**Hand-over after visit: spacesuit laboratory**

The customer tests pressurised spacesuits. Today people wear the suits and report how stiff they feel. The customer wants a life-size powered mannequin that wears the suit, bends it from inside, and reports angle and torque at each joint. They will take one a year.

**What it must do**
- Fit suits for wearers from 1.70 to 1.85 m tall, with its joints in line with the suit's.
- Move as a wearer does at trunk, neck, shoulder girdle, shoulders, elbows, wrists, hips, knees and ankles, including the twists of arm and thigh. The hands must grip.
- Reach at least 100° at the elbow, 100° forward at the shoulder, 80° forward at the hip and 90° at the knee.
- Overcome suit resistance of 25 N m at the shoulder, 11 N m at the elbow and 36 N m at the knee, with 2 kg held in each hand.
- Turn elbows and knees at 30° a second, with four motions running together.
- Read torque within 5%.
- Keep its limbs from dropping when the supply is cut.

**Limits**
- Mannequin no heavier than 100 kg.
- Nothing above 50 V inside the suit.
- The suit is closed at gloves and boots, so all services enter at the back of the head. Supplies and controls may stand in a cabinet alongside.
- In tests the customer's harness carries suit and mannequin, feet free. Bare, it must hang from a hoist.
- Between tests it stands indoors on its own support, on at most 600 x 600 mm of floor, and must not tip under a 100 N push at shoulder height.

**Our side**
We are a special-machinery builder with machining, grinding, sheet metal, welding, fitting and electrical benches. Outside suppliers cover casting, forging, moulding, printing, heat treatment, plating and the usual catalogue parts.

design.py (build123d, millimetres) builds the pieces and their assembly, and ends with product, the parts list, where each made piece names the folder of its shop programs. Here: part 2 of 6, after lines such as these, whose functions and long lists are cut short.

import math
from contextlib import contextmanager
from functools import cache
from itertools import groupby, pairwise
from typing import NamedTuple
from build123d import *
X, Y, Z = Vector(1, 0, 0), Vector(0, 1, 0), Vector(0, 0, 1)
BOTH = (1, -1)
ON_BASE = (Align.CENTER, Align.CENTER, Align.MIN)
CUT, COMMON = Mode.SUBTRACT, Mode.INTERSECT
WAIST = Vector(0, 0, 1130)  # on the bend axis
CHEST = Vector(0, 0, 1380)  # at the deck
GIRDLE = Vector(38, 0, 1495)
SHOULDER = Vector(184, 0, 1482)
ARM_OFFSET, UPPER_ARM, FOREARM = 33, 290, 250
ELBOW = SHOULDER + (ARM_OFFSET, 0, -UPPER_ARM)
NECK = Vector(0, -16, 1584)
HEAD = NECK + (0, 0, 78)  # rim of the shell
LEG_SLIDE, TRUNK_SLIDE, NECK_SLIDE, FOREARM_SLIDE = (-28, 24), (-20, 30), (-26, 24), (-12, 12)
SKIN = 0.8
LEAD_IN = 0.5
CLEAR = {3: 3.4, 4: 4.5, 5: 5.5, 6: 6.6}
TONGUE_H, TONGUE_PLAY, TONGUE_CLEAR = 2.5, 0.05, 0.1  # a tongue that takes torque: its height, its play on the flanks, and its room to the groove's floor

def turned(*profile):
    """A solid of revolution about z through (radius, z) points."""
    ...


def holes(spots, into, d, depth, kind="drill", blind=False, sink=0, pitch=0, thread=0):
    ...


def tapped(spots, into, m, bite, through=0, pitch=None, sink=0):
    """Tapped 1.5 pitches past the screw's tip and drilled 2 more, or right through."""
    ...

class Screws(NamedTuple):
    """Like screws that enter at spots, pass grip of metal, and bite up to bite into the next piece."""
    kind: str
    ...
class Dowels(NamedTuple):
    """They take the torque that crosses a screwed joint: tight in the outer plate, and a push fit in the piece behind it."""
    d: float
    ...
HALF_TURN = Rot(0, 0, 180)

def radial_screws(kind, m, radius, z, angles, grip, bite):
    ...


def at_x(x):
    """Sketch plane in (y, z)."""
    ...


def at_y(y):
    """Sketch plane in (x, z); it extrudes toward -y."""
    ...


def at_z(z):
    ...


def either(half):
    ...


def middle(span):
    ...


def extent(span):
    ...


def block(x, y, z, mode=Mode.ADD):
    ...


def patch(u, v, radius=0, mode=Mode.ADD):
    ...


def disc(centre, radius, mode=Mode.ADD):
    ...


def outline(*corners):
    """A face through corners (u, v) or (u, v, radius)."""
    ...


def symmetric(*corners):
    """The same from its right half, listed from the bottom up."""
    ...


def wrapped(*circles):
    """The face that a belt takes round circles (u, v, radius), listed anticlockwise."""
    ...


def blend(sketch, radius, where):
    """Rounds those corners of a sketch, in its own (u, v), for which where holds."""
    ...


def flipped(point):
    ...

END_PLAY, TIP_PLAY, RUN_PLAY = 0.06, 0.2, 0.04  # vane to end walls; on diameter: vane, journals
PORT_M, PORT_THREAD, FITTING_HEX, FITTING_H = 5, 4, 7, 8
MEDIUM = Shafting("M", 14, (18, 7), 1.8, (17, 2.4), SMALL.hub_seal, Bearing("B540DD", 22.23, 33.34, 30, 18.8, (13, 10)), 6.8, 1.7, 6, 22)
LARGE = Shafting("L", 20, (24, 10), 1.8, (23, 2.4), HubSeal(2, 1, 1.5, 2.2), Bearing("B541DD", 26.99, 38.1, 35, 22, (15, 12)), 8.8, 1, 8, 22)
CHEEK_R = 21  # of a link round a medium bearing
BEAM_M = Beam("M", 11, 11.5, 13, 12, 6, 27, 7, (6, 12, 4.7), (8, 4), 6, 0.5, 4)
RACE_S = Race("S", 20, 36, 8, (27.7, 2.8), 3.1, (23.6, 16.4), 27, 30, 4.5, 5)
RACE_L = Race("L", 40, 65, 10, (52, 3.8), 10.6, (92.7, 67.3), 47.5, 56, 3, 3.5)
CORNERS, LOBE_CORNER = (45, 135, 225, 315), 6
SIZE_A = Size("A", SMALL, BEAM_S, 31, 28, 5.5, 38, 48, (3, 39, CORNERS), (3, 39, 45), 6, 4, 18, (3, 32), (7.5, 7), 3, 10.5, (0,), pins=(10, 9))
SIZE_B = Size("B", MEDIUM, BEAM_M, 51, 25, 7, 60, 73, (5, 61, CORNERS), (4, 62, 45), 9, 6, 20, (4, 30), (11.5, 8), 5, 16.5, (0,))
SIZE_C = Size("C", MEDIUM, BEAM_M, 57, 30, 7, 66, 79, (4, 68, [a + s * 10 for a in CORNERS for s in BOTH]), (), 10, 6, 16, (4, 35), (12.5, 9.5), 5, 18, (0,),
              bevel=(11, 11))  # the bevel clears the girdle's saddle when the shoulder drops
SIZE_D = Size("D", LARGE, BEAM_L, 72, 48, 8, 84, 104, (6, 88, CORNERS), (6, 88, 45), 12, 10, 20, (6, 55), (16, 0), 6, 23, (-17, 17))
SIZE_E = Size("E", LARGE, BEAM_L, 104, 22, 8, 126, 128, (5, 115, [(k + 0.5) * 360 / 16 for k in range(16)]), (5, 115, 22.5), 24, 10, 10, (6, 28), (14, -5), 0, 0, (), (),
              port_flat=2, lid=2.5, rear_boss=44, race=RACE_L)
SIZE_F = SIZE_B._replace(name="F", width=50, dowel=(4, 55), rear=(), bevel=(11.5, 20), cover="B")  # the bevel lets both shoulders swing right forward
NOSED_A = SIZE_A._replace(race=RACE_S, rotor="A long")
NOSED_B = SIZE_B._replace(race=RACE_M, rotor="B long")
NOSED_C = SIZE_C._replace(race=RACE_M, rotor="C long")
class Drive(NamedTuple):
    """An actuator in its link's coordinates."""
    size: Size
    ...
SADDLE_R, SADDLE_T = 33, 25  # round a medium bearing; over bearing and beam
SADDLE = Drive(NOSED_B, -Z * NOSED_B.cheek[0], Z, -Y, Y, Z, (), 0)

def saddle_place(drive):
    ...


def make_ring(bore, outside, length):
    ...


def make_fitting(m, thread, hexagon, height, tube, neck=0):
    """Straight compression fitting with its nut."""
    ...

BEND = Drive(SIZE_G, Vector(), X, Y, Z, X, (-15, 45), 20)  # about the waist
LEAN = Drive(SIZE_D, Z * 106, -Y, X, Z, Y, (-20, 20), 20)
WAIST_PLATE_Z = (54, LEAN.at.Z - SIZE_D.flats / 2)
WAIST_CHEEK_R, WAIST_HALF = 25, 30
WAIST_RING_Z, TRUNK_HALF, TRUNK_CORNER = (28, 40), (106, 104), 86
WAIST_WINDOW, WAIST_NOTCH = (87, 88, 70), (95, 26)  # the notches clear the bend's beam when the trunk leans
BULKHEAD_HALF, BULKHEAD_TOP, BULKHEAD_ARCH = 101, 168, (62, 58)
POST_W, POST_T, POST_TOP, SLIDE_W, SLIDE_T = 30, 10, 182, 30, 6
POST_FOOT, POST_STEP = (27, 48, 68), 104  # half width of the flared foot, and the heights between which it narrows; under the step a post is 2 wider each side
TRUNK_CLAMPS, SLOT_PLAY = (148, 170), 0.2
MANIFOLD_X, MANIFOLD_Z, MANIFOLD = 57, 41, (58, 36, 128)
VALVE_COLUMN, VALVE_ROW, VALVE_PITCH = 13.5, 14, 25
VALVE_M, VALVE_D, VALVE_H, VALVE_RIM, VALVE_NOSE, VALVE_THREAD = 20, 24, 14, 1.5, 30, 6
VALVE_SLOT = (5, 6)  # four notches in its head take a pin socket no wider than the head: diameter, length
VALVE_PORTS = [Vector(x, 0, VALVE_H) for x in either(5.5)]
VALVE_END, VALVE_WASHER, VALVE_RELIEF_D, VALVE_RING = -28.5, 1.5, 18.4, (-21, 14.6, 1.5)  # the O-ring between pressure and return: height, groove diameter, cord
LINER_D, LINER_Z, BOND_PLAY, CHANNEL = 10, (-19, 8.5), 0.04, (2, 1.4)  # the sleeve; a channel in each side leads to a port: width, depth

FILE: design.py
SPOOL_D, SPOOL_PLAY, SPOOL_WAIST, SPOOL_BORE, SPOOL_Z, SPOOL_ROOM = 4, 0.01, 2.8, 1.5, (-19.8, -7.2), -5
METER_D, METER_Z, SUPPLY_D, SUPPLY_Z, OVERLAP, VENT = 1.5, (-8, -16), 2.5, -12, 0.05, (-17.8, 1)  # the lands cover the metering holes by the overlap; the spool's cross hole
COIL_D, COIL_Z, COIL_ROD, DRAIN = 11, (-30, -20.5), 1.8, (-5.2, 2)  # the drain passes beside the coil: y, diameter
VALVE_LEAD = Vector(0, (LINER_D - CHANNEL[0]) / 2, COIL_Z[1])  # the lead comes down a third channel, and is set in epoxy
CAVITY_BORE, CAVITY_DEPTH, CAVITY_LEAD = 17, 31, 30  # the sealing bore, and its lead-in in degrees
UNDERCUT = (22, 5)  # these meet the galleries: diameter, width
GALLERY_Y, GALLERY_M, GALLERY_PITCH, GALLERY_DEPTH = (-23, -9), 10, 1, 118  # pressure in front, return behind
MANIFOLD_PORTS, RETURN_DEPTH = [Vector(x, y, MANIFOLD[2]) for x, y in zip((0, 17), GALLERY_Y)], 29.5  # the return leaves by an undercut, a spanner's width aside
HOSE_FITTING = (GALLERY_M, 6, 12, 15, 8)
LEAN_SCREWS = LEAN.flat_screws(-Z, "sunk", extent(WAIST_PLATE_Z))
WAIST_SCREWS = Screws("cap", 5, [(BEND.cheek[1], y, middle(WAIST_PLATE_Z)) for y in either(9)], -X, LARGE.plate, 10)
WAIST_DOWELS = Dowels(6, 16, [(BEND.cheek[1], y, middle(WAIST_PLATE_Z)) for y in either(25)], -X, LARGE.plate)
BULKHEAD_SCREWS = Screws("sunk", 5, [(x, -middle(LEAN.cheek), WAIST_RING_Z[0]) for x in either(94)], Z, extent(WAIST_RING_Z), 10)
MANIFOLD_SCREWS = Screws("cap", 4, [(s * 24, -MANIFOLD[1], VALVE_ROW + (2.5 - s) * VALVE_PITCH) for s in BOTH], Y, MANIFOLD[1], 8, 4)
MANIFOLD_PLACE = Pos(MANIFOLD_X, -LEAN.cheek[1], MANIFOLD_Z)
MANIFOLDS = [(side, turn * MANIFOLD_PLACE) for turn, sides in ((Pos(), "LR"), (HALF_TURN, "LR")) for side in sides]  # front left, front right, back right, back left
VALVE_COUNTS = (9, 9, 9, 8)
VALVE_SPOTS = [Vector(s * VALVE_COLUMN, -MANIFOLD[1], VALVE_ROW + row * VALVE_PITCH) for row in range(5) for s in (-1, 1)][:9]
POST_PLACES = [Rot(0, 0, 90 * k) * Pos(0, -TRUNK_HALF[1 - k % 2], 0) for k in range(4)]  # front, left, back, right
POST_SCREWS = Screws("sunk", 4, [(x, POST_T / 2 + 0.5, WAIST_RING_Z[0]) for x in either(13)], Z, extent(WAIST_RING_Z), 10)
TRUNK_CLAMP_SCREWS = Screws("button", 6, [(0, -SLIDE_T, z) for z in TRUNK_CLAMPS], Y, SLIDE_T, POST_T)


def clamp_slot(screws, travel, m, mode=CUT):
    """In a sketch: the slot in which clamp screws at the heights screws move by travel."""
    with Locations((0, (screws[0] + travel[0] + screws[1] + travel[1]) / 2)):
        SlotOverall(extent(screws) + extent(travel) + m + SLOT_PLAY, m + SLOT_PLAY, rotation=90, mode=mode)


def make_waist_cheek():
    with BuildPart() as cheek:
        with BuildSketch(at_x(BEND.cheek[0])):
            add(wrapped((0, 0, WAIST_CHEEK_R), (WAIST_HALF, WAIST_PLATE_Z[1] - 2, 2), (-WAIST_HALF, WAIST_PLATE_Z[1] - 2, 2)))
        extrude(amount=LARGE.plate)
        BEND.seat()
        WAIST_SCREWS.clearance()
        WAIST_DOWELS.tight()
    return cheek.part


def make_waist_plate():
    with BuildPart() as plate:
        block(either(BEND.cheek[0]), either(SIZE_D.half), WAIST_PLATE_Z)
        LEAN_SCREWS.clearance()
        for screws, dowels in zip(WAIST_SCREWS.both_sides(), WAIST_DOWELS.both_sides()):
            screws.threads()
            dowels.free()
    return plate.part


def make_bulkhead():
    with BuildPart() as bulkhead:
        with BuildSketch(at_y(-LEAN.cheek[0])):
            add(symmetric((*BULKHEAD_ARCH, 12), (WAIST_WINDOW[0], WAIST_RING_Z[1]), (BULKHEAD_HALF, WAIST_RING_Z[1]), (BULKHEAD_HALF, LEAN.at.Z, 40),
                          (MANIFOLD_X + MANIFOLD[0] / 2 + 4, BULKHEAD_TOP, 8)))
        extrude(amount=LARGE.plate)
        LEAN.seat()
        BULKHEAD_SCREWS.threads()
        screws = MANIFOLD_SCREWS.moved(MANIFOLD_PLACE)
        screws._replace(spots=screws.spots + [flipped(spot) for spot in screws.spots]).threads(through=LARGE.plate)
    return bulkhead.part


def make_waist_ring():
    with BuildPart() as ring:
        with BuildSketch(at_z(WAIST_RING_Z[0])):
            RectangleRounded(2 * TRUNK_HALF[0], 2 * TRUNK_HALF[1], TRUNK_CORNER)
            RectangleRounded(2 * WAIST_WINDOW[0], 2 * WAIST_WINDOW[1], WAIST_WINDOW[2], mode=CUT)
            RectangleRounded(2 * WAIST_NOTCH[0], 2 * WAIST_NOTCH[1], 8, mode=CUT)
        extrude(amount=extent(WAIST_RING_Z))
        for screws in (*BULKHEAD_SCREWS.both_sides(), *[POST_SCREWS.moved(place) for place in POST_PLACES]):
            screws.clearance()
    return ring.part


def make_trunk_post():
    with BuildPart() as post:
        with BuildSketch(at_y(POST_T)):
            add(symmetric((POST_FOOT[0], WAIST_RING_Z[1]), (POST_FOOT[0], POST_FOOT[1], 4), (POST_W / 2 + 2, POST_FOOT[2], 40), (POST_W / 2 + 2, POST_STEP - 2),
                          (POST_W / 2, POST_STEP + 2), (POST_W / 2, POST_TOP, 3)))
        extrude(amount=POST_T)
        POST_SCREWS.threads()
        TRUNK_CLAMP_SCREWS.threads(through=POST_T)
    return post.part


def manifold_blank():
    with BuildPart() as blank:
        block(either(MANIFOLD[0] / 2), (-MANIFOLD[1], 0), (0, MANIFOLD[2]))
        block(either(MANIFOLD[0]), (-2, 0), (0, 12), CUT)  # clears the bend actuator when the trunk leans
    return blank.part


def undercuts():
    """From a manifold's face: the depths between which each lies."""
    return [[MANIFOLD[1] + y + side for side in either(UNDERCUT[1] / 2)] for y in GALLERY_Y]


def cavity_profile():
    """The valve's seal passes inside the thread, and a cone leads it into the bore between the two undercuts: it crosses no edge."""
    core, r, room, (pressure, tank) = (VALVE_M - 1) / 2, CAVITY_BORE / 2, UNDERCUT[0] / 2, undercuts()
    lead = (core - r) / math.tan(math.radians(CAVITY_LEAD))
    return [(core, 0), (core, pressure[0]), *[(room, z) for z in pressure], (core, pressure[1]), (r, pressure[1] + lead), (r, tank[0]),
            *[(room, z) for z in tank], (r, tank[1]), (r, CAVITY_DEPTH)]


def make_manifold():
    """Nine valve cavities on one pressure and one return gallery."""
    with BuildPart() as manifold:
        add(manifold_blank())
        with Locations(*[Plane(spot, z_dir=Y).location for spot in VALVE_SPOTS]):
            add(turned((0, 0), *cavity_profile(), (0, CAVITY_DEPTH)), mode=CUT)
        holes(VALVE_SPOTS, Y, VALVE_M, VALVE_THREAD + 1.5, "tap", pitch=1, thread=VALVE_THREAD + 1.5)
        holes([(0, y, MANIFOLD[2]) for y in GALLERY_Y], -Z, GALLERY_M, GALLERY_DEPTH, "tap", True, pitch=GALLERY_PITCH, thread=8.5)
        holes(MANIFOLD_PORTS[1:], -Z, GALLERY_M, RETURN_DEPTH, "tap", True, pitch=GALLERY_PITCH, thread=8.5)
        MANIFOLD_SCREWS.clearance()
    return manifold.part


def cartridge_profile(end, seat):
    """From the nose up to the rim of the head."""
    nose = (CAVITY_BORE - RUN_PLAY) / 2
    return [(nose - LEAD_IN, end), (nose, end + LEAD_IN), (nose, -VALVE_THREAD), (VALVE_M / 2, -VALVE_THREAD), (VALVE_M / 2, seat), (VALVE_D / 2, seat)]


def valve_bore():
    """From the nose in: the seats of the coil and of the sleeve."""
    coil, liner = (COIL_D + BOND_PLAY) / 2, (LINER_D + BOND_PLAY) / 2
    return [(coil + 0.3, VALVE_END), (coil, VALVE_END + 0.3), (coil, COIL_Z[1]), (liner, COIL_Z[1]), (liner, LINER_Z[1])]


def valve_grooves():
    """Span and root radius: the O-ring's, and the thread's relief."""
    z, root, cord = VALVE_RING
    return [((z - 0.7 * cord, z + 0.7 * cord), root / 2), ((0, VALVE_WASHER), VALVE_RELIEF_D / 2)]


def make_valve_body():
    """Pressure enters by the side and the return leaves by the nose; the two service ports and the lead are on its cap."""
    r, top = VALVE_D / 2, VALVE_H + VALVE_RIM
    with BuildPart() as body:
        add(turned((0, LINER_Z[1]), *valve_bore()[::-1], *cartridge_profile(VALVE_END, VALVE_WASHER), (r, top), (0, top)))
        for span, root in valve_grooves():
            with Locations((0, 0, span[0])):
                add(make_ring(2 * root, 2 * VALVE_D, extent(span)), mode=CUT)
        holes([Z * top], -Z, VALVE_D - 5, VALVE_RIM, "flat", True)
        with BuildSketch(at_z(top)), PolarLocations(r + 1, 4, CORNERS[0]):
            Circle(VALVE_SLOT[0] / 2)
        extrude(amount=-VALVE_SLOT[1], mode=CUT)
        tapped(VALVE_PORTS, -Z, PORT_M, PORT_THREAD)
        holes([(0, VALVE_LEAD.Y, VALVE_H)], -Z, CHANNEL[0], VALVE_H - LINER_Z[1])
        holes([(0, -CAVITY_BORE / 2, SUPPLY_Z)], Y, SUPPLY_D, (CAVITY_BORE - LINER_D) / 2 + 0.2)
        holes([(0, DRAIN[0], VALVE_END)], Z, DRAIN[1], COIL_Z[1] + 1 - VALVE_END, "flat", True)
    return body.part


def liner_channels():
    """The way that each faces, its depth, and where its round end lies."""
    return [(X, CHANNEL[1], METER_Z[0]), (-X, CHANNEL[1], METER_Z[1]), (Y, CHANNEL[0], LINER_Z[0] - CHANNEL[0])]


def make_valve_sleeve():
    """Set in retaining compound, which seals its channels from each other; its upper edge stays square for that. The spool is lapped into it."""
    with BuildPart() as liner:
        with Locations((0, 0, LINER_Z[0])):
            Cylinder(LINER_D / 2, extent(LINER_Z), align=ON_BASE)
        holes([Z * LINER_Z[0]], Z, SPOOL_D, SPOOL_ROOM - LINER_Z[0], "ream", True)
        for way, depth, end in liner_channels():
            with BuildSketch(Plane(way * (LINER_D / 2 - depth) + Z * end, x_dir=Z, z_dir=way)):
                SlotCenterPoint((extent(LINER_Z), 0), (0, 0), CHANNEL[0])
            extrude(amount=depth + 1, mode=CUT)
        for way, depth, end in liner_channels()[:2]:
            holes([way * (LINER_D / 2 - depth) + Z * end], -way, METER_D, (LINER_D - SPOOL_D) / 2 - depth + 0.2)
        holes([(0, -LINER_D / 2, SUPPLY_Z)], Y, SUPPLY_D, (LINER_D - SPOOL_D) / 2 + 0.5)
    return liner.part


def spool_waists():
    """Between the lands, and the stem under them."""
    land = METER_D / 2 + OVERLAP
    return [(METER_Z[1] + land, METER_Z[0] - land), (SPOOL_Z[0], METER_Z[1] - land)]


def make_valve_spool():
    """Pressure stands between its lands. Off centre, one land opens a port to it, and the other opens the second port to the return, which its bore joins at both ends."""
    with BuildPart() as spool:
        with Locations((0, 0, SPOOL_Z[0])):
            Cylinder((SPOOL_D - SPOOL_PLAY) / 2, extent(SPOOL_Z), align=ON_BASE)
        for span in spool_waists():
            with Locations((0, 0, span[0])):
                add(make_ring(SPOOL_WAIST, 2 * SPOOL_D, extent(span)), mode=CUT)
        holes([Z * SPOOL_Z[1]], -Z, SPOOL_BORE, extent(SPOOL_Z))
        holes([(0, -SPOOL_WAIST / 2, VENT[0])], Y, VENT[1], SPOOL_WAIST)
    return spool.part


def make_voice_coil():
    """Its rod stands on a flexure, which centres the spool without current."""
    with BuildPart() as coil:
        rod, tip = (SPOOL_BORE - BOND_PLAY) / 2, COIL_Z[1] + COIL_ROD
        add(turned((0, COIL_Z[0]), (COIL_D / 2, COIL_Z[0]), (COIL_D / 2, COIL_Z[1]), (rod, COIL_Z[1]), (rod, tip), (0, tip)))
    return coil.part


def make_cavity_plug():
    with BuildPart() as plug:
        add(turned((0, -VALVE_NOSE), *cartridge_profile(-VALVE_NOSE, 0), (VALVE_D / 2, 4), (0, 4)))
        with BuildSketch(at_z(4)):
            RegularPolygon(5, 6, major_radius=False)
        extrude(amount=-6, mode=CUT)
    return plug.part


# ---------------------------------------------------------------- chest, about its deck
DECK_Z = (-6, 2)
TWIST = Drive(SIZE_E, Z * (DECK_Z[1] - SIZE_E.cheek[1]), Z, Y, Y, Z, (-30, 30), 20)
CRADLE_Z = (TWIST.at.Z - SIZE_E.half - 10, TWIST.at.Z - SIZE_E.half)
CHEST_RIB_Z, CRADLE_HALF, STANDOFF_D = (-19, -7), (85, 30), 12
STANDOFF_SPOTS = [(x, y) for x in either(76) for y in either(22)]
HOSE_WINDOW = (58, 66, 16)
SLIDE_Z = (TRUNK_CLAMPS[0] - TRUNK_SLIDE[1] - 10 + WAIST.Z - CHEST.Z, CHEST_RIB_Z[1])
JUNCTION, TROUGH_DEPTH, TAG_BOARD, TAG_H = (50, 18, 24), 3, (38, 8, 1.5), 4
JUNCTION_TOP = middle(CHEST_RIB_Z) + JUNCTION[2] - 7
JUNCTION_NOSE, JUNCTION_WING, JUNCTION_STEP, LACING_HOLE = (17, 27), (35, 7), 8, (31.5, 3)  # half width and depth of each; their top lies a step under the trough's
DECK_HALF, DECK_CORNER, CROWN_R = (90, 62), 28, 37  # the crown is the wall round a large bearing
SWING = Drive(NOSED_B, Z * -80, Z, X, -X, -Z, (-15, 30), 20)  # about the girdle
CHEST_BEAM_X, CHEST_BEAM_Y, CHEST_BEAM_Z, BEAM_NOTCH = 62, (SIZE_B.flats / 2, 62), (DECK_Z[1], 50), (13, 15)
STERNUM_HALF, STERNUM_T, BRIDGE_HALF = 32, 8, 22
HOLE_COLUMN, TIE_HOLES, SLING_EYE = 20, ((78, 104), 8), (132, 10)  # for cable ties, and for the shackles of the hoist's slings: height, diameter
BRIDGE_Z = (163, NECK.Z - CHEST.Z - SIZE_B.flats / 2)
NOD = Drive(SIZE_B, Vector(), X, Y, Z, X, (-30, 30), 30)  # about the neck
CRADLE_SCREWS = TWIST.rear_screws("sunk", extent(CRADLE_Z))
STANDOFF_SCREWS = Screws("cap", 6, [(*spot, CRADLE_Z[0]) for spot in STANDOFF_SPOTS], Z, CHEST_RIB_Z[0] - CRADLE_Z[0], 11)
SLIDE_SCREWS = Screws("cap", 5, [(x, -SLIDE_T, middle(CHEST_RIB_Z)) for x in either(8)], Y, SLIDE_T, 10)
JUNCTION_SCREWS = SLIDE_SCREWS.moved(-Y * JUNCTION_NOSE[1])._replace(grip=SLIDE_T + JUNCTION_NOSE[1], sunk=13)
SWING_SCREWS = [SWING.moved(GIRDLE - CHEST + X * shift).flat_screws(-Y, "cap", extent(CHEST_BEAM_Y), 7) for shift in (0, -2 * GIRDLE.X)]
CHEST_BEAM_SCREWS = Screws("cap", 6, [(x, -middle(CHEST_BEAM_Y), CHEST_BEAM_Z[1]) for x in either(GIRDLE.X)], -Z, extent(CHEST_BEAM_Z), 8, 10)
STERNUM_SCREWS = Screws("cap", 6, [(x, -CHEST_BEAM_Y[1] - STERNUM_T, z) for x in either(11) for z in (24, 42)], Y, STERNUM_T, 12)
BRIDGE_SCREWS = Screws("cap", 5, [(x, -CHEST_BEAM_Y[1] - STERNUM_T, middle(BRIDGE_Z)) for x in either(14)], Y, STERNUM_T, 10)
NOD_SCREWS = NOD.moved(NECK - CHEST).flat_screws(-Z, "sunk", extent(BRIDGE_Z))


def make_twist_cradle():
    with BuildPart() as cradle:
        with BuildSketch(at_z(CRADLE_Z[0])):
            RectangleRounded(2 * CRADLE_HALF[0], 2 * CRADLE_HALF[1], 8)
        extrude(amount=extent(CRADLE_Z))
        TWIST.boss_room(extent(CRADLE_Z))
        CRADLE_SCREWS.clearance()
        STANDOFF_SCREWS._replace(grip=extent(CRADLE_Z)).clearance()
    return cradle.part


def make_standoff(length):
    with BuildPart() as standoff:
        Cylinder(STANDOFF_D / 2, length, align=ON_BASE)
        holes([Vector()], Z, CLEAR[6], length)
    return standoff.part


def make_chest_rib():
    with BuildPart() as rib:
        with BuildSketch(at_z(CHEST_RIB_Z[0])):
            RectangleRounded(2 * TRUNK_HALF[0], 2 * TRUNK_HALF[1], TRUNK_CORNER)
            Circle(SIZE_E.outside / 2 + 2, mode=CUT)
            patch(either(24), (0, 86), 6, CUT)  # room for the twist actuator's tubes
            with GridLocations(2 * HOSE_WINDOW[0], 2 * HOSE_WINDOW[1], 2, 2):
                Circle(HOSE_WINDOW[2], mode=CUT)
        extrude(amount=extent(CHEST_RIB_Z))
        STANDOFF_SCREWS.threads(through=extent(CHEST_RIB_Z))
        for place in POST_PLACES:
            SLIDE_SCREWS.moved(place).threads()
    return rib.part


def make_trunk_slide():
    with BuildPart() as slide:
        with BuildSketch(at_y(0)):
            patch(either(SLIDE_W / 2), SLIDE_Z, 2)
            clamp_slot([z + WAIST.Z - CHEST.Z for z in TRUNK_CLAMPS], (-TRUNK_SLIDE[1], -TRUNK_SLIDE[0]), 6)
        extrude(amount=SLIDE_T)
        SLIDE_SCREWS.clearance()
    return slide.part


def make_junction_block():
    """An open trough on top of the breast bar, in which the front valves' leads meet their cable on a tag board. Its wings have holes to lace the leads to."""
    with BuildPart() as junction:
        block(either(JUNCTION[0] / 2), (-SLIDE_T - JUNCTION[1], -SLIDE_T), (JUNCTION_TOP - JUNCTION[2], JUNCTION_TOP))
        with BuildSketch(at_z(JUNCTION_TOP - JUNCTION[2])):
            front, nose, wing = (-SLIDE_T - depth for depth in (JUNCTION[1], JUNCTION_NOSE[1], JUNCTION_WING[1]))
            add(symmetric((JUNCTION_NOSE[0] - 3, nose), (JUNCTION_NOSE[0], nose + 3), (JUNCTION_NOSE[0], front, 3.5), (JUNCTION[0] / 2, front), (JUNCTION[0] / 2, wing, 3.5),
                          (JUNCTION_WING[0], wing, 1), (JUNCTION_WING[0], -SLIDE_T, 1)))
        extrude(amount=JUNCTION[2] - JUNCTION_STEP)
        holes([(x, wing, middle(CHEST_RIB_Z)) for x in either(LACING_HOLE[0])], Y, LACING_HOLE[1], JUNCTION_WING[1])
        with BuildSketch(at_z(JUNCTION_TOP)):
            with Locations((0, -SLIDE_T - JUNCTION[1] / 2)):
                RectangleRounded(JUNCTION[0] - 6, JUNCTION[1] - 6, 4.5)
        extrude(amount=-TROUGH_DEPTH, mode=CUT)
        JUNCTION_SCREWS._replace(grip=JUNCTION_NOSE[1]).clearance()
    return junction.part


def make_tag_board():
    with BuildPart() as board:
        Box(*TAG_BOARD, align=ON_BASE)
        with Locations((0, 0, TAG_BOARD[2])), GridLocations(3.5, 5, 10, 2):
            Cylinder(0.6, TAG_H, align=ON_BASE)
    return board.part


def make_deck():
    with BuildPart() as deck:
        with BuildSketch(at_z(DECK_Z[0])):
            RectangleRounded(2 * DECK_HALF[0], 2 * DECK_HALF[1], DECK_CORNER)
        extrude(amount=extent(DECK_Z))
        with Locations(saddle_place(TWIST)):
            Cylinder(CROWN_R, RACE_L.depth, align=ON_BASE)
        TWIST.seat()
        for screws in CHEST_BEAM_SCREWS.both_sides():
            screws.threads(through=extent(DECK_Z))
    return deck.part


def make_chest_beam():
    with BuildPart() as beam:
        with BuildSketch(at_y(-CHEST_BEAM_Y[0])):
            patch(either(CHEST_BEAM_X), CHEST_BEAM_Z, 2)
            patch(either(BEAM_NOTCH[0]), (-BEAM_NOTCH[1], BEAM_NOTCH[1]), 6.5, CUT)  # over the twist beam
        extrude(amount=extent(CHEST_BEAM_Y))
        for screws in (*SWING_SCREWS, CHEST_BEAM_SCREWS):
            screws.clearance()
        STERNUM_SCREWS.threads()
    return beam.part


def make_sternum(ties=True):
    """Without the holes for cable ties, it is the spine plate."""
    with BuildPart() as sternum:
        with BuildSketch(at_y(-CHEST_BEAM_Y[1])):
            add(symmetric((STERNUM_HALF, CHEST_BEAM_Z[0], 2), (STERNUM_HALF, BRIDGE_Z[0] - 14, 6), (BRIDGE_HALF, BRIDGE_Z[1], 3)))
            with Locations(*[(x, SLING_EYE[0]) for x in either(HOLE_COLUMN)]):
                Circle(SLING_EYE[1] / 2, mode=CUT)
            if ties:
                with Locations(*[(x, z) for x in either(HOLE_COLUMN) for z in TIE_HOLES[0]]):
                    Circle(TIE_HOLES[1] / 2, mode=CUT)
        extrude(amount=STERNUM_T)
        STERNUM_SCREWS.clearance()
        BRIDGE_SCREWS.clearance()
    return sternum.part


def make_bridge():
    with BuildPart() as bridge:
        block(either(BRIDGE_HALF), either(CHEST_BEAM_Y[1]), BRIDGE_Z)
        NOD_SCREWS.clearance()
        for screws in BRIDGE_SCREWS.both_sides():
            screws.threads()
    return bridge.part


# ---------------------------------------------------------------- neck, about the nod axis
NECK_HALF, NECK_TOP, NECK_CLAMPS, HEAD_PLATE_T = 31, 117, (72, 86), 5
NECK_TIE, NECK_BLOCK_Y, NECK_BLOCK_Z = (24, 44, 10), either(18), (64, 104)  # tie rods: y, z, diameter
TURN = Drive(NOSED_A, Z * (NECK_BLOCK_Z[1] + SIZE_A.half), Z, Y, Y, Z, (-60, 60), 30)
HEAD_PLATE_Z, HEAD_BOSS_R = (TURN.at.Z + TURN.cheek[1] - HEAD_PLATE_T, TURN.at.Z + TURN.cheek[1]), 22.5
HEAD_PLATE_X, HEAD_PLATE_Y, HEAD_PLATE_FRONT = 55, (-24, 30), (26, -58)
NECK_TIE_SCREWS = Screws("cap", 4, [(NOD.cheek[1], y, NECK_TIE[1]) for y in either(NECK_TIE[0])], -X, MEDIUM.plate, 8)
NECK_CLAMP_SCREWS = Screws("button", 5, [(NOD.cheek[1], 0, z) for z in NECK_CLAMPS], -X, MEDIUM.plate, 6)
TURN_SCREWS = TURN.rear_screws("cap", extent(NECK_BLOCK_Z), 10)
HEAD_SCREWS = [Screws("cap", 3, [(s * 73, y, middle(HEAD_PLATE_Z)) for y in (-16, 22)], -X * s, 73 - HEAD_PLATE_X, 7, 9) for s in BOTH]
FACE_SCREWS = Screws("button", 3, [(x, HEAD_PLATE_FRONT[1] + 8, HEAD_PLATE_Z[0]) for x in either(17)], Z, HEAD_PLATE_T, 5)
HEADER, HEADER_ROWS = (18, 28, 52), (15, 36)
HEADER_PLACES = [Pos(x, middle(HEAD_PLATE_Y), HEAD_PLATE_Z[1]) for x in either(36)]
HEADER_SCREWS = Screws("cap", 3, [(0, y, -HEAD_PLATE_T) for y in either(9)], Z, HEAD_PLATE_T, 5)


def make_neck_cheek():
    with BuildPart() as cheek:
        with BuildSketch(at_x(NOD.cheek[0])):
            add(wrapped((0, 0, CHEEK_R), *[(s * (NECK_HALF - 7), z, 7) for s, z in ((1, NECK_TIE[1]), (1, NECK_TOP - 7), (-1, NECK_TOP - 7), (-1, NECK_TIE[1]))]))
            clamp_slot(NECK_CLAMPS, NECK_SLIDE, 5)
        extrude(amount=MEDIUM.plate)
        NOD.seat()
        NECK_TIE_SCREWS.clearance()
    return cheek.part


def make_tie_rod(d, length, m, bite):
    with BuildPart() as rod:
        Cylinder(d / 2, length)
        chamfer(rod.edges().filter_by(GeomType.CIRCLE), LEAD_IN)
        for s in BOTH:
            tapped([Z * s * length / 2], -Z * s, m, bite)
    return rod.part


def make_neck_block():
    with BuildPart() as slider:
        block(either(NOD.cheek[0]), NECK_BLOCK_Y, NECK_BLOCK_Z)
        TURN.boss_room(extent(NECK_BLOCK_Z))
        TURN_SCREWS.clearance()
        for screws in NECK_CLAMP_SCREWS.both_sides():
            screws.threads()
    return slider.part


def make_head_plate():
    with BuildPart() as plate:
        with BuildSketch(at_z(HEAD_PLATE_Z[0])):
            add(symmetric((*HEAD_PLATE_FRONT, 6), (HEAD_PLATE_FRONT[0], HEAD_PLATE_Y[0], 8), (HEAD_PLATE_X, HEAD_PLATE_Y[0], 2), (HEAD_PLATE_X, HEAD_PLATE_Y[1], 2)))
        extrude(amount=HEAD_PLATE_T)
        with Locations(saddle_place(TURN)):
            Cylinder(HEAD_BOSS_R, RACE_S.depth, align=ON_BASE)
        TURN.seat()
        FACE_SCREWS.clearance()
        for place in HEADER_PLACES:
            HEADER_SCREWS.moved(place).clearance()
        for screws in HEAD_SCREWS:
            screws.threads()
    return plate.part


def make_oil_header():
    """One shares the pressure among the four manifolds, the other gathers their return."""
    with BuildPart() as header:
        block(either(HEADER[0] / 2), either(HEADER[1] / 2), (0, HEADER[2]))
        holes([Z * HEADER[2]], -Z, GALLERY_M, HEADER[2] - HEADER_ROWS[0], "tap", True, pitch=GALLERY_PITCH, thread=8.5)
        tapped([(0, -HEADER[1] / 2, z) for z in HEADER_ROWS], Y, GALLERY_M, 0, through=HEADER[1], pitch=GALLERY_PITCH)
        HEADER_SCREWS.threads()
    return header.part


HEAD_WALL, HEAD_STEP, HEAD_FULLNESS = 3, 4, 2.2
HEAD_ROWS = [  # height, half width, front, back
    (0, 63, -76, 74), (12, 64, -79, 75), (24, 66, -86, 77), (36, 68, -87, 78), (56, 70, -88, 81), (84, 71, -87, 85), (112, 71, -87, 87),
    (136, 68, -83, 85), (160, 60, -72, 76), (180, 46, -54, 59), (192, 33, -38, 44), (200, 20, -20, 27), (204, 7, -5, 10)]
JAW_LINE = ((-100, 16), (-20, 12, 150), (40, 0))  # the rim rises to the chin: y, height
FEATURES = [  # x, height, spread across, spread down, spread up, stands out by
    (0, 81, 9, 5, 27, 19), (12, 77, 7, 5, 8, 7), (-12, 77, 7, 5, 8, 7),  # nose and its wings
    (31, 107, 17, 12, 9, -9), (-31, 107, 17, 12, 9, -9),  # eye sockets
    (0, 57, 23, 4, 6, 5), (0, 45, 20, 5, 4, 5), (0, 51, 28, 3, 3, -3),  # lips
    (0, 24, 24, 9, 9, 4)]  # chin
FACE_EDGE, FACE_GAP = [(0, 67), (12, 64), (27, 63), (46, 74), (55, 98), (40, 122), (18, 135), (0, 138)], 0.8
FACE_SPREAD = ((-20, 0.7), (-120, 1.7))  # y, and how the edge's width is scaled there
FACE_SHELF = (25, 9)  # half width, thickness
HOOD_Z, HOOD_Y, HOOD_R, HOOD_WAY = 122, 138, (38, 29), (108, 32, 20)  # where the umbilical plugs in; the way out of it: y, length, width
PAD_HALF, PAD_Y, PAD_Z = 31, (62, 86), (18, 80)  # a flat under the hood, for the sensors' sockets
HOOD_WALL, NUT_T, SOCKET_M, SOCKET_THREAD, SOCKET_BACK = 5, 4, 20, 11, 12
UNIONS, UNION_THREAD = {"Oil union": (12, 14), "Return union": (14, 17)}, 18  # thread and hexagon: the pressure hose's nut fits the first only
SOCKETS = {"Umbilical socket": 180, "Umbilical socket A": 80, "Umbilical socket B": 130, "Umbilical socket C": 230,
           "Umbilical socket D": 280}  # degrees from the master key to a second one, so that each takes its own plug only; the first is the coils'
UNION_AT = [Vector(x, HOOD_Y - HOOD_WALL, HOOD_Z + 11) for x in either(11)]
SOCKET_AT = [Vector(0, HOOD_Y - HOOD_WALL, HOOD_Z - 11)] + [Vector(x, PAD_Y[1] - HOOD_WALL, middle(PAD_Z) + z) for x in either(15) for z in either(15)]
INSERT, INSERT_AT = (4.6, 5.7), [Vector(spot) + NECK - HEAD + Z * FACE_SCREWS.grip for spot in FACE_SCREWS.spots]


def head_row(z):
    """Half width, front and back at a height, on a smooth curve through HEAD_ROWS."""
    rows = HEAD_ROWS
    k = max(i for i in range(len(rows) - 1) if rows[i][0] <= z)
    step, t = rows[k + 1][0] - rows[k][0], (z - rows[k][0]) / (rows[k + 1][0] - rows[k][0])

    def slope(i, column):
        below, above = rows[max(i - 1, 0)], rows[min(i + 1, len(rows) - 1)]
        return step * (above[column] - below[column]) / (above[0] - below[0])

    return [(1 + 2 * t) * (1 - t) ** 2 * rows[k][c] + t * (1 - t) ** 2 * slope(k, c) + t * t * (3 - 2 * t) * rows[k + 1][c] + t * t * (t - 1) * slope(k + 1, c)
            for c in (1, 2, 3)]


def head_section(z, wall=0):
    half, front, back = head_row(z + wall * (z / HEAD_ROWS[-1][0]) ** 3 * 1.3)
    count, points = 8 * (3 if wall else 6), []
    for k in range(count):
        turn = 2 * math.pi * k / count
        turn += 0.55 * math.sin(turn)  # from the nape round, closest at the face
        across, along = math.sin(turn), math.cos(turn)
        swell = (abs(across) ** HEAD_FULLNESS + abs(along) ** HEAD_FULLNESS) ** (-1 / HEAD_FULLNESS)
        x, y = (half - wall) * across * swell, (front + back) / 2 + ((back - front) / 2 - wall) * along * swell
        if along < 0:
            y -= sum(out * math.exp(-((x - fx) / wide) ** 2 - ((z - fz) / (up if z > fz else down)) ** 2) for fx, fz, wide, down, up,
                     out in FEATURES if not wall or out < -5)
        points.append((x, y, z))
    return Wire([Edge.make_spline(points, periodic=True, parameters=list(range(count + 1)))])


@cache
def skull():
    top = HEAD_ROWS[-1][0]
    with BuildPart() as shell:
        add(Solid.make_loft([head_section(z) for z in range(0, top + 1, HEAD_STEP)]))
        add(Solid.make_loft([head_section(z, HEAD_WALL).moved(Pos(0, 0, -1 * (z == 0))) for z in range(0, top - HEAD_STEP, 7)]), mode=CUT)
    return shell.part

def face_window(grow):
    """It widens toward the front, so that it crosses the cheeks nearly square."""
    half = [(x + grow * x / 50, z + grow * (z - 100) / 35) for x, z in FACE_EDGE]
    edge = half + [(-x, z) for x, z in half[-2:0:-1]]
    return Solid.make_loft([Wire([Edge.make_spline([(spread * x, y, z) for x, z in edge], periodic=True, parameters=list(range(len(edge) + 1)))])
                            for y, spread in FACE_SPREAD], ruled=True)


def make_head_shell():
    with BuildPart() as head:
        add(skull())
        add(face_window(FACE_GAP), mode=CUT)
        with BuildSketch(at_x(0)):
            add(outline(*JAW_LINE, (JAW_LINE[-1][0], -10), (JAW_LINE[0][0], -10)))
        extrude(amount=100, both=True, mode=CUT)
        with BuildSketch(at_y(72)):
            disc((0, HOOD_Z), HOOD_R[0])
        with BuildSketch(at_y(HOOD_Y)):
            disc((0, HOOD_Z), HOOD_R[1])
        loft()
        with BuildSketch(at_y(HOOD_Y - HOOD_WALL)):
            disc((0, HOOD_Z), HOOD_R[1] - HEAD_WALL)
        extrude(amount=70, mode=CUT)
        with BuildSketch(at_z(HOOD_Z)):  # two bundles leave here, down the back
            with Locations((0, HOOD_WAY[0])):
                SlotOverall(*HOOD_WAY[1:])
        extrude(amount=-HOOD_R[0] - 2, mode=CUT)
        with BuildSketch(at_y(PAD_Y[1])):
            patch(either(PAD_HALF), PAD_Z, 15)
        extrude(amount=extent(PAD_Y))
        with BuildSketch(at_y(PAD_Y[1] - HOOD_WALL)):
            patch(either(PAD_HALF - HEAD_WALL), (PAD_Z[0] + HEAD_WALL, PAD_Z[1] - HEAD_WALL), 15 - HEAD_WALL)
        extrude(amount=extent(PAD_Y), mode=CUT)
        for screws in HEAD_SCREWS:
            screws = screws.moved(NECK - HEAD)
            with Locations(*[Plane(spot + screws.into * screws.grip, z_dir=-screws.into).location for spot in screws.spots]):
                Cylinder(6, 13, align=ON_BASE)
            screws.clearance()
        holes(SOCKET_AT, Y, SOCKET_M + 0.6, HOOD_WALL)
        for spot, (m, _) in zip(UNION_AT, UNIONS.values()):
            holes([spot], Y, m + 0.6, HOOD_WALL)
    return head.part


def make_face_section():
    """Comes off to the front, for access to the head."""
    shelf = HEAD_PLATE_Z[1] + NECK.Z - HEAD.Z
    with BuildPart() as face:
        add(skull())
        add(face_window(0), mode=COMMON)
        with BuildSketch(at_z(shelf)):
            add(outline((-FACE_SHELF[0], -42), (-FACE_SHELF[0], -81), (0, -87), (FACE_SHELF[0], -81), (FACE_SHELF[0], -42)))
        extrude(amount=FACE_SHELF[1])
        holes(INSERT_AT, Z, INSERT[0], FACE_SHELF[1])
    return face.part


def make_socket(keying):
    """Wired on the bench and put through the wall from inside, like the unions; the nuts are outside."""
    mouth = -SOCKET_THREAD - 5
    with BuildPart() as socket:
        add(turned((0, mouth + 7), (8.5, mouth + 7), (8.5, mouth), (9.4, mouth), (9.4, -SOCKET_THREAD), (SOCKET_M / 2, -SOCKET_THREAD), (SOCKET_M / 2, 0), (12, 0), (12, 3),
                   (9, 3), (9, SOCKET_BACK), (0, SOCKET_BACK)))
        with BuildSketch(at_z(mouth)):
            for angle, width in ((0, 2), (keying, 1.2)):
                with PolarLocations(8, 1, 90 + angle):
                    Rectangle(2, width)
        extrude(amount=7)
    return socket.part


def make_union(m, hexagon):
    """The header's hose is made up in its nut; the console's hose takes the cone and the 9 of thread beyond the lock nut."""
    with BuildPart() as union:
        add(make_fitting(m, UNION_THREAD, hexagon, *HOSE_FITTING[3:]))
        holes([-Z * UNION_THREAD], Z, HOSE_FITTING[4], 7, "flat", True, sink=m - 2)
    return union.part


def make_lock_nut(m, flats):
    with BuildPart() as nut:
        with BuildSketch():
            RegularPolygon(flats / 2, 6, major_radius=False)
            Circle(m / 2, mode=CUT)
        extrude(amount=NUT_T)
    return nut.part


# ---------------------------------------------------------------- shoulder girdle, about the lift axis
LIFT = Drive(SIZE_F, Vector(), Y, Z, -Z, -Y, (-15, 15), 20, inverted=True, fitting="Long tube fitting")
FLEXION = Drive(NOSED_C, SHOULDER - GIRDLE - X * (SIZE_C.flats / 2 + SADDLE_T + NOSED_C.cheek[0]), X, Y, -Z, -X, (-30, 120), 40)
LIFT_CHEEK_R, GIRDLE_SADDLE_ENDS = 20, (-30.5, 36)
LIFT_ROW = SWING.at.Z + SWING.cheek[0] + SADDLE_T - 6
STRAP_TOP, STRAP_X, STRAP_HALF = 38, (-24, 45, 87), (19, 26)
PANEL_X, PANEL_HALF, PANEL_Z, PANEL_R, PANEL_T = (69, 102), 84, (-100, 54), 52, 1  # it begins clear of the hoist's sling, with the girdle fully forward and raised
PANEL_RIB_X, PANEL_RIB_T, PANEL_RIB_W = (73, 82), 6, 11
LIFT_SCREWS = Screws("sunk", 4, [(x, LIFT.cheek[1], LIFT_ROW) for x in either(5)], -Y, MEDIUM.plate, 6)
LIFT_DOWELS = Dowels(5, 12, [(x, LIFT.cheek[1], LIFT_ROW) for x in either(13.5)], -Y, MEDIUM.plate)
STRAP_SCREWS = [LIFT.flat_screws(Z, "cap", STRAP_TOP - SIZE_B.flats / 2, 1), FLEXION.flat_screws(Z, "cap", STRAP_TOP - FLEXION.at.Z - SIZE_C.flats / 2, 7)]
PANEL_RIB_SCREWS = Screws("cap", 3, [(0, y, STRAP_TOP + 8) for y in either(11)], -Z, 8, 6)
PANEL_SCREWS = Screws("button", 3, [(0, -PANEL_HALF - PANEL_T, PANEL_Z[0] + 8)], Y, PANEL_T, 5)


def make_girdle_saddle():
    """About the swing actuator's nose, with y along its beam."""
    half, (outer, inner) = LIFT.cheek[0], GIRDLE_SADDLE_ENDS
    with BuildPart() as saddle:
        with BuildSketch():
            add(symmetric((12, outer, 8), (half, -LIFT_CHEEK_R, 2), (half, LIFT_CHEEK_R, 2), (10, inner, 8)))
        extrude(amount=SADDLE_T)
        SADDLE.beam_pocket(SADDLE_T, open_end=True)
        SADDLE.seat()
        for screws, dowels in zip(LIFT_SCREWS.both_sides(), LIFT_DOWELS.both_sides()):
            screws.moved(saddle_place(SWING).inverse()).threads()
            dowels.moved(saddle_place(SWING).inverse()).free()
    return saddle.part


def make_lift_cheek():
    with BuildPart() as cheek:
        with BuildSketch(at_y(LIFT.cheek[1])):
            add(symmetric((LIFT_CHEEK_R, LIFT_ROW - 8, 2), (LIFT_CHEEK_R, 0)))
            Circle(LIFT_CHEEK_R)
        extrude(amount=MEDIUM.plate)
        LIFT.seat()
        LIFT_SCREWS.clearance()
        LIFT_DOWELS.tight()
    return cheek.part


def make_collar_strap():
    """The collar bone: joins the lift actuator to the flexion actuator."""
    with BuildPart() as strap:
        with BuildSketch(at_z(STRAP_TOP)):
            half = [(STRAP_X[0], STRAP_HALF[0], 5), (SIZE_F.ports[0], STRAP_HALF[1], 12), (STRAP_X[2], STRAP_HALF[1], 3)]
            add(outline(*[(x, -y, r) for x, y, r in half], *half[::-1]))
        extrude(amount=FLEXION.at.Z + SIZE_C.flats / 2 - STRAP_TOP)
        block((2 * STRAP_X[0], STRAP_X[1]), either(STRAP_TOP), (0, SIZE_B.flats / 2), CUT)
        holes([(x, y, STRAP_TOP) for x in either(SIZE_B.ports[0]) for y in either(SIZE_B.ports[1])], -Z, FITTING_HEX + 1.4, STRAP_TOP - SIZE_B.flats / 2)
        for screws in STRAP_SCREWS:
            screws.clearance()
        for x in PANEL_RIB_X:
            PANEL_RIB_SCREWS.moved(X * x).threads()
    return strap.part


def panel_arch(grow, foot):
    return symmetric((PANEL_HALF + grow, foot), (PANEL_HALF + grow, PANEL_Z[1] + grow, PANEL_R + grow))


def make_panel_rib():
    with BuildPart() as rib:
        with BuildSketch(at_x(0)):
            add(panel_arch(0, PANEL_Z[0]))
            add(symmetric((PANEL_HALF - PANEL_RIB_W, PANEL_Z[0]), (PANEL_HALF - PANEL_RIB_W, STRAP_TOP, PANEL_R - PANEL_RIB_W)), mode=CUT)
            patch(either(16), (STRAP_TOP + PANEL_RIB_SCREWS.grip, 2 * PANEL_Z[1]), 1.5, CUT)
        extrude(amount=PANEL_RIB_T / 2, both=True)
        PANEL_RIB_SCREWS.clearance()
        for screws in PANEL_SCREWS.both_sides():
            screws.threads()
    return rib.part


def make_chest_panel():
    with BuildPart() as panel:
        with BuildSketch(at_x(PANEL_X[0])):
            add(panel_arch(PANEL_T, PANEL_Z[0]))
            add(panel_arch(0, PANEL_Z[0]), mode=CUT)
        extrude(amount=extent(PANEL_X))
        for x in PANEL_RIB_X:
            for screws in PANEL_SCREWS.both_sides():
                screws.moved(X * x).clearance()
    return panel.part


# ---------------------------------------------------------------- shoulder, about the abduction axis
YOKE_X, YOKE_Z, YOKE_ROW = (-22, -2), (-97, -58), (-66, -78, -90)
ABDUCTION = Drive(SIZE_C, Y * -20, Y, Z, Vector(middle(YOKE_X), 0, middle(YOKE_Z)).normalized(), -Y, (0, 105), 40, fitting="Long tube fitting")
ARM_TWIST = Drive(NOSED_B, Vector(ARM_OFFSET, 0, YOKE_Z[1] - SIZE_B.half), -Z, Y, X, -Z, (-90, 90), 40)
DISC_R, DISC_T, DISC_ROOM, TAIL_W, TAIL_T = 37.5, 14, 12, 22, 8  # the room in a disc takes its bearing and the potentiometer
DISC_PIN, DISC_PIN_FIT = (12, 1.2, 8, 3.4), 0.04  # head, its height, shank, and the bore through which the potentiometer is zeroed
DISC_WAY, SHOULDER_WAY, ELBOW_WAY = (10.2, 3.2), Vector(-1, 0, 1).normalized(), Vector(0, 1, -1).normalized()  # for its lead: height, diameter
TAIL_DOWEL, TAIL_SCREW, YOKE_MIDDLE, YOKE_TONGUE = 13.5, 5, -79, 10  # on the tail of a driven cheek, from its middle
SHOULDER_SADDLE_Y, SHOULDER_SADDLE_Z = either(SADDLE_R), (-38, SIZE_C.flats / 2)
SHOULDER_SADDLE_X = (-SIZE_C.flats / 2 - SADDLE_T, -SIZE_C.flats / 2)
SHOULDER_CAP_T, SHOULDER_CAP_END, SHOULDER_CAP_Y = 7, 26, (-38, SADDLE_R)
ARM_TOP_T, ARM_TOP_FRONT, BARREL_R, BARREL_ARC = 10, -34, 38, (-105, 50)
YOKE_Y = (ABDUCTION.at.Y - ABDUCTION.cheek[0], ABDUCTION.at.Y + ABDUCTION.cheek[0])
SHOULDER_CAP_SCREWS = [ABDUCTION.flat_screws(Z, "sunk", SHOULDER_CAP_T),
                       Screws("sunk", 5, [(middle(SHOULDER_SADDLE_X), y, SIZE_C.flats / 2 + SHOULDER_CAP_T) for y in either(26)], -Z, SHOULDER_CAP_T, 9)]
DISC_SCREWS = Screws("sunk", 5, [(middle(YOKE_X), YOKE_Y[0] - TAIL_T, z) for z in YOKE_ROW], Y, TAIL_T, 8)
SHOULDER_CHEEK_SCREWS = Screws("sunk", 4, [(middle(YOKE_X), YOKE_Y[1] + MEDIUM.plate, YOKE_MIDDLE + z) for z in either(TAIL_SCREW)], -Y, MEDIUM.plate, 8)
SHOULDER_DOWELS = Dowels(5, 12, [(middle(YOKE_X), YOKE_Y[1] + MEDIUM.plate, YOKE_MIDDLE + z) for z in either(TAIL_DOWEL)], -Y, MEDIUM.plate)
ARM_TOP_SCREWS = Screws("sunk", 5, [(middle(YOKE_X), y, YOKE_Z[1] + ARM_TOP_T) for y in (-27, -14)], -Z, ARM_TOP_T + TONGUE_H + TONGUE_CLEAR, 8)
ARM_TWIST_SCREWS = ARM_TWIST.rear_screws("sunk", ARM_TOP_T)
BARREL_SCREWS = [s.moved(X * ARM_OFFSET) for s in radial_screws("button", 3, BARREL_R + SKIN, YOKE_Z[1] + ARM_TOP_T / 2, (BARREL_ARC[0] + 20, BARREL_ARC[1] - 25), SKIN,
                                                                5.2)]


def lollipop(head, tail_x, tail_end, radius):
    """A round head with a straight tail down to tail_end."""
    with BuildSketch() as shape:
        Circle(head)
        patch((tail_x - TAIL_W / 2, tail_x + TAIL_W / 2), (tail_end, 0))
        blend(shape, radius, lambda u, v: tail_end < v < 0 and abs(abs(u - tail_x) - TAIL_W / 2) < 0.01)
        blend(shape, 3, lambda u, v: abs(v - tail_end) < 0.01)
    return shape.face()


SHOULDER_SEAT = FLEXION.moved(GIRDLE - SHOULDER)


def make_shoulder_saddle():
    with BuildPart() as saddle:
        with BuildSketch(at_x(SHOULDER_SADDLE_X[0])):
            add(symmetric((SHOULDER_SADDLE_Y[1], SHOULDER_SADDLE_Z[0], 28), (SHOULDER_SADDLE_Y[1], SHOULDER_SADDLE_Z[1])))
        extrude(amount=SADDLE_T)
        SHOULDER_SEAT.beam_pocket(SADDLE_T)
        SHOULDER_SEAT.lead_groove(SADDLE_T)
        SHOULDER_SEAT.seat()
        SHOULDER_CAP_SCREWS[1].threads()
    return saddle.part


def make_shoulder_cap():
    with BuildPart() as cap:
        with BuildSketch(at_z(SIZE_C.flats / 2)):
            add(outline((SHOULDER_SADDLE_X[0], SHOULDER_SADDLE_Y[0], 2), (-SHOULDER_CAP_END, SHOULDER_CAP_Y[0], 8), (SHOULDER_CAP_END, SHOULDER_CAP_Y[0], 8),
                        (SHOULDER_CAP_END, 0, 8), (SHOULDER_SADDLE_X[1], SHOULDER_CAP_Y[1], 8), (SHOULDER_SADDLE_X[0], SHOULDER_CAP_Y[1], 2)))
        extrude(amount=SHOULDER_CAP_T)
        ABDUCTION.fitting_room(SHOULDER_CAP_T)
        for screws in SHOULDER_CAP_SCREWS:
            screws.clearance()
    return cap.part


def disc_holes(drive, way):
    """A disc is closed over its bearing and potentiometer; the lead leaves by its rim."""
    drive.seat(-1, DISC_ROOM)
    holes([drive.along(-drive.cheek[0] - DISC_T)], drive.out, DISC_PIN[2], DISC_T - DISC_ROOM, "ream")
    holes([drive.along(-drive.cheek[0] - DISC_WAY[0]) + way * DISC_R], -way, DISC_WAY[1], DISC_R - MEDIUM.bearing.window / 2 + 0.2)


def disc_pin_profile():
    """From the end of its shank to its head, which lies on the disc at z = 0."""
    head, height, shank, _ = DISC_PIN
    r, end = (shank + DISC_PIN_FIT) / 2, DISC_T - DISC_ROOM
    return [(r - 0.3, end), (r, end - 0.3), (r, 0), (head / 2, 0), (head / 2, -height)]


def make_disc_pin():
    profile = disc_pin_profile()
    with BuildPart() as pin:
        add(turned((0, profile[0][1]), *profile, (0, profile[-1][1])))
        holes([Z * profile[0][1]], -Z, DISC_PIN[3], profile[0][1] - profile[-1][1])
    return pin.part


def make_shoulder_disc():
    with BuildPart() as plate:
        with BuildSketch(at_y(YOKE_Y[0])):
            add(lollipop(DISC_R, middle(YOKE_X), YOKE_Z[0], 10))
        extrude(amount=TAIL_T)
        with BuildSketch(at_y(YOKE_Y[0])):
            Circle(DISC_R)
        extrude(amount=DISC_T)
        disc_holes(ABDUCTION, SHOULDER_WAY)
        DISC_SCREWS.clearance()
        holes([ABDUCTION.along(-ABDUCTION.cheek[0] - DISC_T) + ABDUCTION.arm * BEAM_M.reach], Y, 8, DISC_T)
    return plate.part


def make_shoulder_cheek():
    with BuildPart() as cheek:
        with BuildSketch(at_y(YOKE_Y[1] + MEDIUM.plate)):
            add(wrapped((0, 0, CHEEK_R), (middle(YOKE_X) + 2, -30, 13)))
            add(wrapped((middle(YOKE_X), -30, 9), (middle(YOKE_X), YOKE_MIDDLE - TAIL_DOWEL + 2, 9)))
        extrude(amount=MEDIUM.plate)
        ABDUCTION.seat()
        SHOULDER_CHEEK_SCREWS.clearance()
        SHOULDER_DOWELS.tight()
    return cheek.part


def make_shoulder_yoke():
    with BuildPart() as yoke:
        block(YOKE_X, YOKE_Y, YOKE_Z)
        block([middle(YOKE_X) + x for x in either(YOKE_TONGUE / 2)], YOKE_Y, (YOKE_Z[1] - TONGUE_H - TONGUE_CLEAR, 0), CUT)
        SHOULDER_DOWELS.free()
        for screws in (DISC_SCREWS, SHOULDER_CHEEK_SCREWS, ARM_TOP_SCREWS):
            screws.threads()
    return yoke.part


def make_arm_top():
    """A tongue under it takes the twist's torque into the yoke."""
    with BuildPart() as top:
        with BuildSketch(at_z(YOKE_Z[1])):
            disc((ARM_OFFSET, 0), BARREL_R)
            add(outline((YOKE_X[0], ARM_TOP_FRONT, 4), (ARM_OFFSET - 20, ARM_TOP_FRONT), (ARM_OFFSET, 0), (ARM_OFFSET, YOKE_Y[1] - 0.5), (YOKE_X[0], YOKE_Y[1] - 0.5, 2)))
            patch((-BARREL_R, YOKE_X[1] + 3), (YOKE_Y[1] - 0.5, BARREL_R), 2.5, CUT)  # clears the cheek
        extrude(amount=ARM_TOP_T)
        block([middle(YOKE_X) + x for x in either((YOKE_TONGUE - TONGUE_PLAY) / 2)], (ARM_TOP_FRONT, YOKE_Y[1] - 0.5), (YOKE_Z[1] - TONGUE_H, YOKE_Z[1]))
        ARM_TWIST.boss_room(ARM_TOP_T)
        ARM_TWIST_SCREWS.clearance()
        ARM_TOP_SCREWS.clearance()
        for screws in BARREL_SCREWS:
            screws.threads()
    return top.part


def make_barrel_cover():
    with BuildPart() as cover:
        with BuildSketch(Plane.XZ):
            patch((BARREL_R, BARREL_R + SKIN), (ARM_TWIST.at.Z - SIZE_B.half, YOKE_Z[1] + ARM_TOP_T))
        revolve(axis=Axis.Z, revolution_arc=extent(BARREL_ARC))
        for screws in BARREL_SCREWS:
            screws.moved(BARREL_PLACE.inverse()).clearance()
    return cover.part


BARREL_PLACE = Pos(ARM_OFFSET, 0, 0) * Rot(0, 0, BARREL_ARC[0])

# ---------------------------------------------------------------- upper arm and forearm, about the elbow
SLEEVE_R, SLEEVE_WALL, PLUG_PLAY, SLIDE_PLAY = 40, 3, 0.1, 0.2  # the sleeves are bored from thicker tube
PLUG_R = SLEEVE_R - SLEEVE_WALL - PLUG_PLAY / 2
BEND_ELBOW = Drive(SIZE_B, X * 6.5, -X, Y, -Z, -X, (0, 120), 40)
ARM_SEAT = ARM_TWIST.moved(SHOULDER - ELBOW)
ARM_SADDLE_TOP = ARM_SEAT.at.Z - ARM_SEAT.cheek[0]
UPPER_SLEEVE_Z, SCOOP_HALF, SCOOP_TOP = (39, ARM_SADDLE_TOP - 2), 30, 108
SLEEVE_HOLE_Z, SLEEVE_HOLE, GROMMET = UPPER_SLEEVE_Z[1] - 40, 26, (24, 30)  # the tubes enter here
FLANK_HOLE = (92, 6)  # in each side of the upper sleeve: height, diameter
ELBOW_PLUG_Z, ELBOW_PLUG_FRONT = (SIZE_B.flats / 2, UPPER_SLEEVE_Z[0], 52), -22
ELBOW_BLOCK_HALF, ELBOW_BLOCK_Z, ELBOW_ROW = 10, (-88, -46), (-54, -66, -78)
TENON = 3  # by which the elbow block is let into the forearm's plug, to take the twist's torque
FOREARM_PLUG_Z, FOREARM_SLEEVE_Z, FOREARM_NOTCH = (-100, ELBOW_BLOCK_Z[0]), (-186, ELBOW_BLOCK_Z[0]), (20, 38)
CARRIER_Z, FOREARM_CLAMPS, CLAMP_RECESS = (-152, -127), (-145, -134), 1
FOREARM_TWIST = Drive(NOSED_B, Z * (CARRIER_Z[0] - SIZE_B.half), -Z, X, X, -Z, (-90, 90), 40)
WAY_R, WAY_AT = 8, 25  # tube ways through the plugs
PLUG_EAR = (26, 6, 9)  # under the forearm's plug, in line with the slot: inside, half width, depth
ARM_SADDLE_SCREWS = [screws for z in (9, 20) for screws in radial_screws("button", 4, SLEEVE_R, ARM_SADDLE_TOP - z, (-130, -50, 50, 130), SLEEVE_WALL, 5)]
ELBOW_PLUG_SCREWS = radial_screws("button", 4, SLEEVE_R, middle(ELBOW_PLUG_Z[1:]), (0, 180, 90), SLEEVE_WALL, 7)
ELBOW_SCREWS = BEND_ELBOW.flat_screws(Z, "cap", ELBOW_PLUG_Z[2] - ELBOW_PLUG_Z[0], 7)
ELBOW_DISC_X = BEND_ELBOW.at.X + BEND_ELBOW.cheek[0]
ELBOW_DISC_SCREWS = Screws("sunk", 5, [(ELBOW_DISC_X + TAIL_T, 0, z) for z in ELBOW_ROW], -X, TAIL_T, 8)
FAIRING_X, FAIRING_TAIL, FAIRING_CROWN = ELBOW_DISC_X + DISC_T + 0.8, 19, 260  # its underside over the disc; half width of its tail; radius across it
FAIRING_RIDGE = [(41, ELBOW_BLOCK_Z[0] + 1), (46.8, 0), (44.6, 66)]  # x, z
FAIRING_EDGE = [(0, 64), (13, 58), (24, 40), (37, 18), (40, -2), (34, -24), (24, -41), (FAIRING_TAIL, -55)]  # y, z
FAIRING_SCREWS = Screws("button", 3, [(FAIRING_RIDGE[1][0], y, z) for y, z in ((0, -44), (7, -72), (-7, -72))], -X, FAIRING_RIDGE[1][0] - ELBOW_DISC_X - TAIL_T, 5, 6)
ELBOW_CHEEK_SCREWS = Screws("sunk", 4, [(BEND_ELBOW.at.X - BEND_ELBOW.cheek[1], 0, ELBOW_ROW[1] + z) for z in either(TAIL_SCREW)], X, MEDIUM.plate, 8)
ELBOW_DOWELS = Dowels(5, 12, [(BEND_ELBOW.at.X - BEND_ELBOW.cheek[1], 0, ELBOW_ROW[1] + z) for z in either(TAIL_DOWEL)], X, MEDIUM.plate)
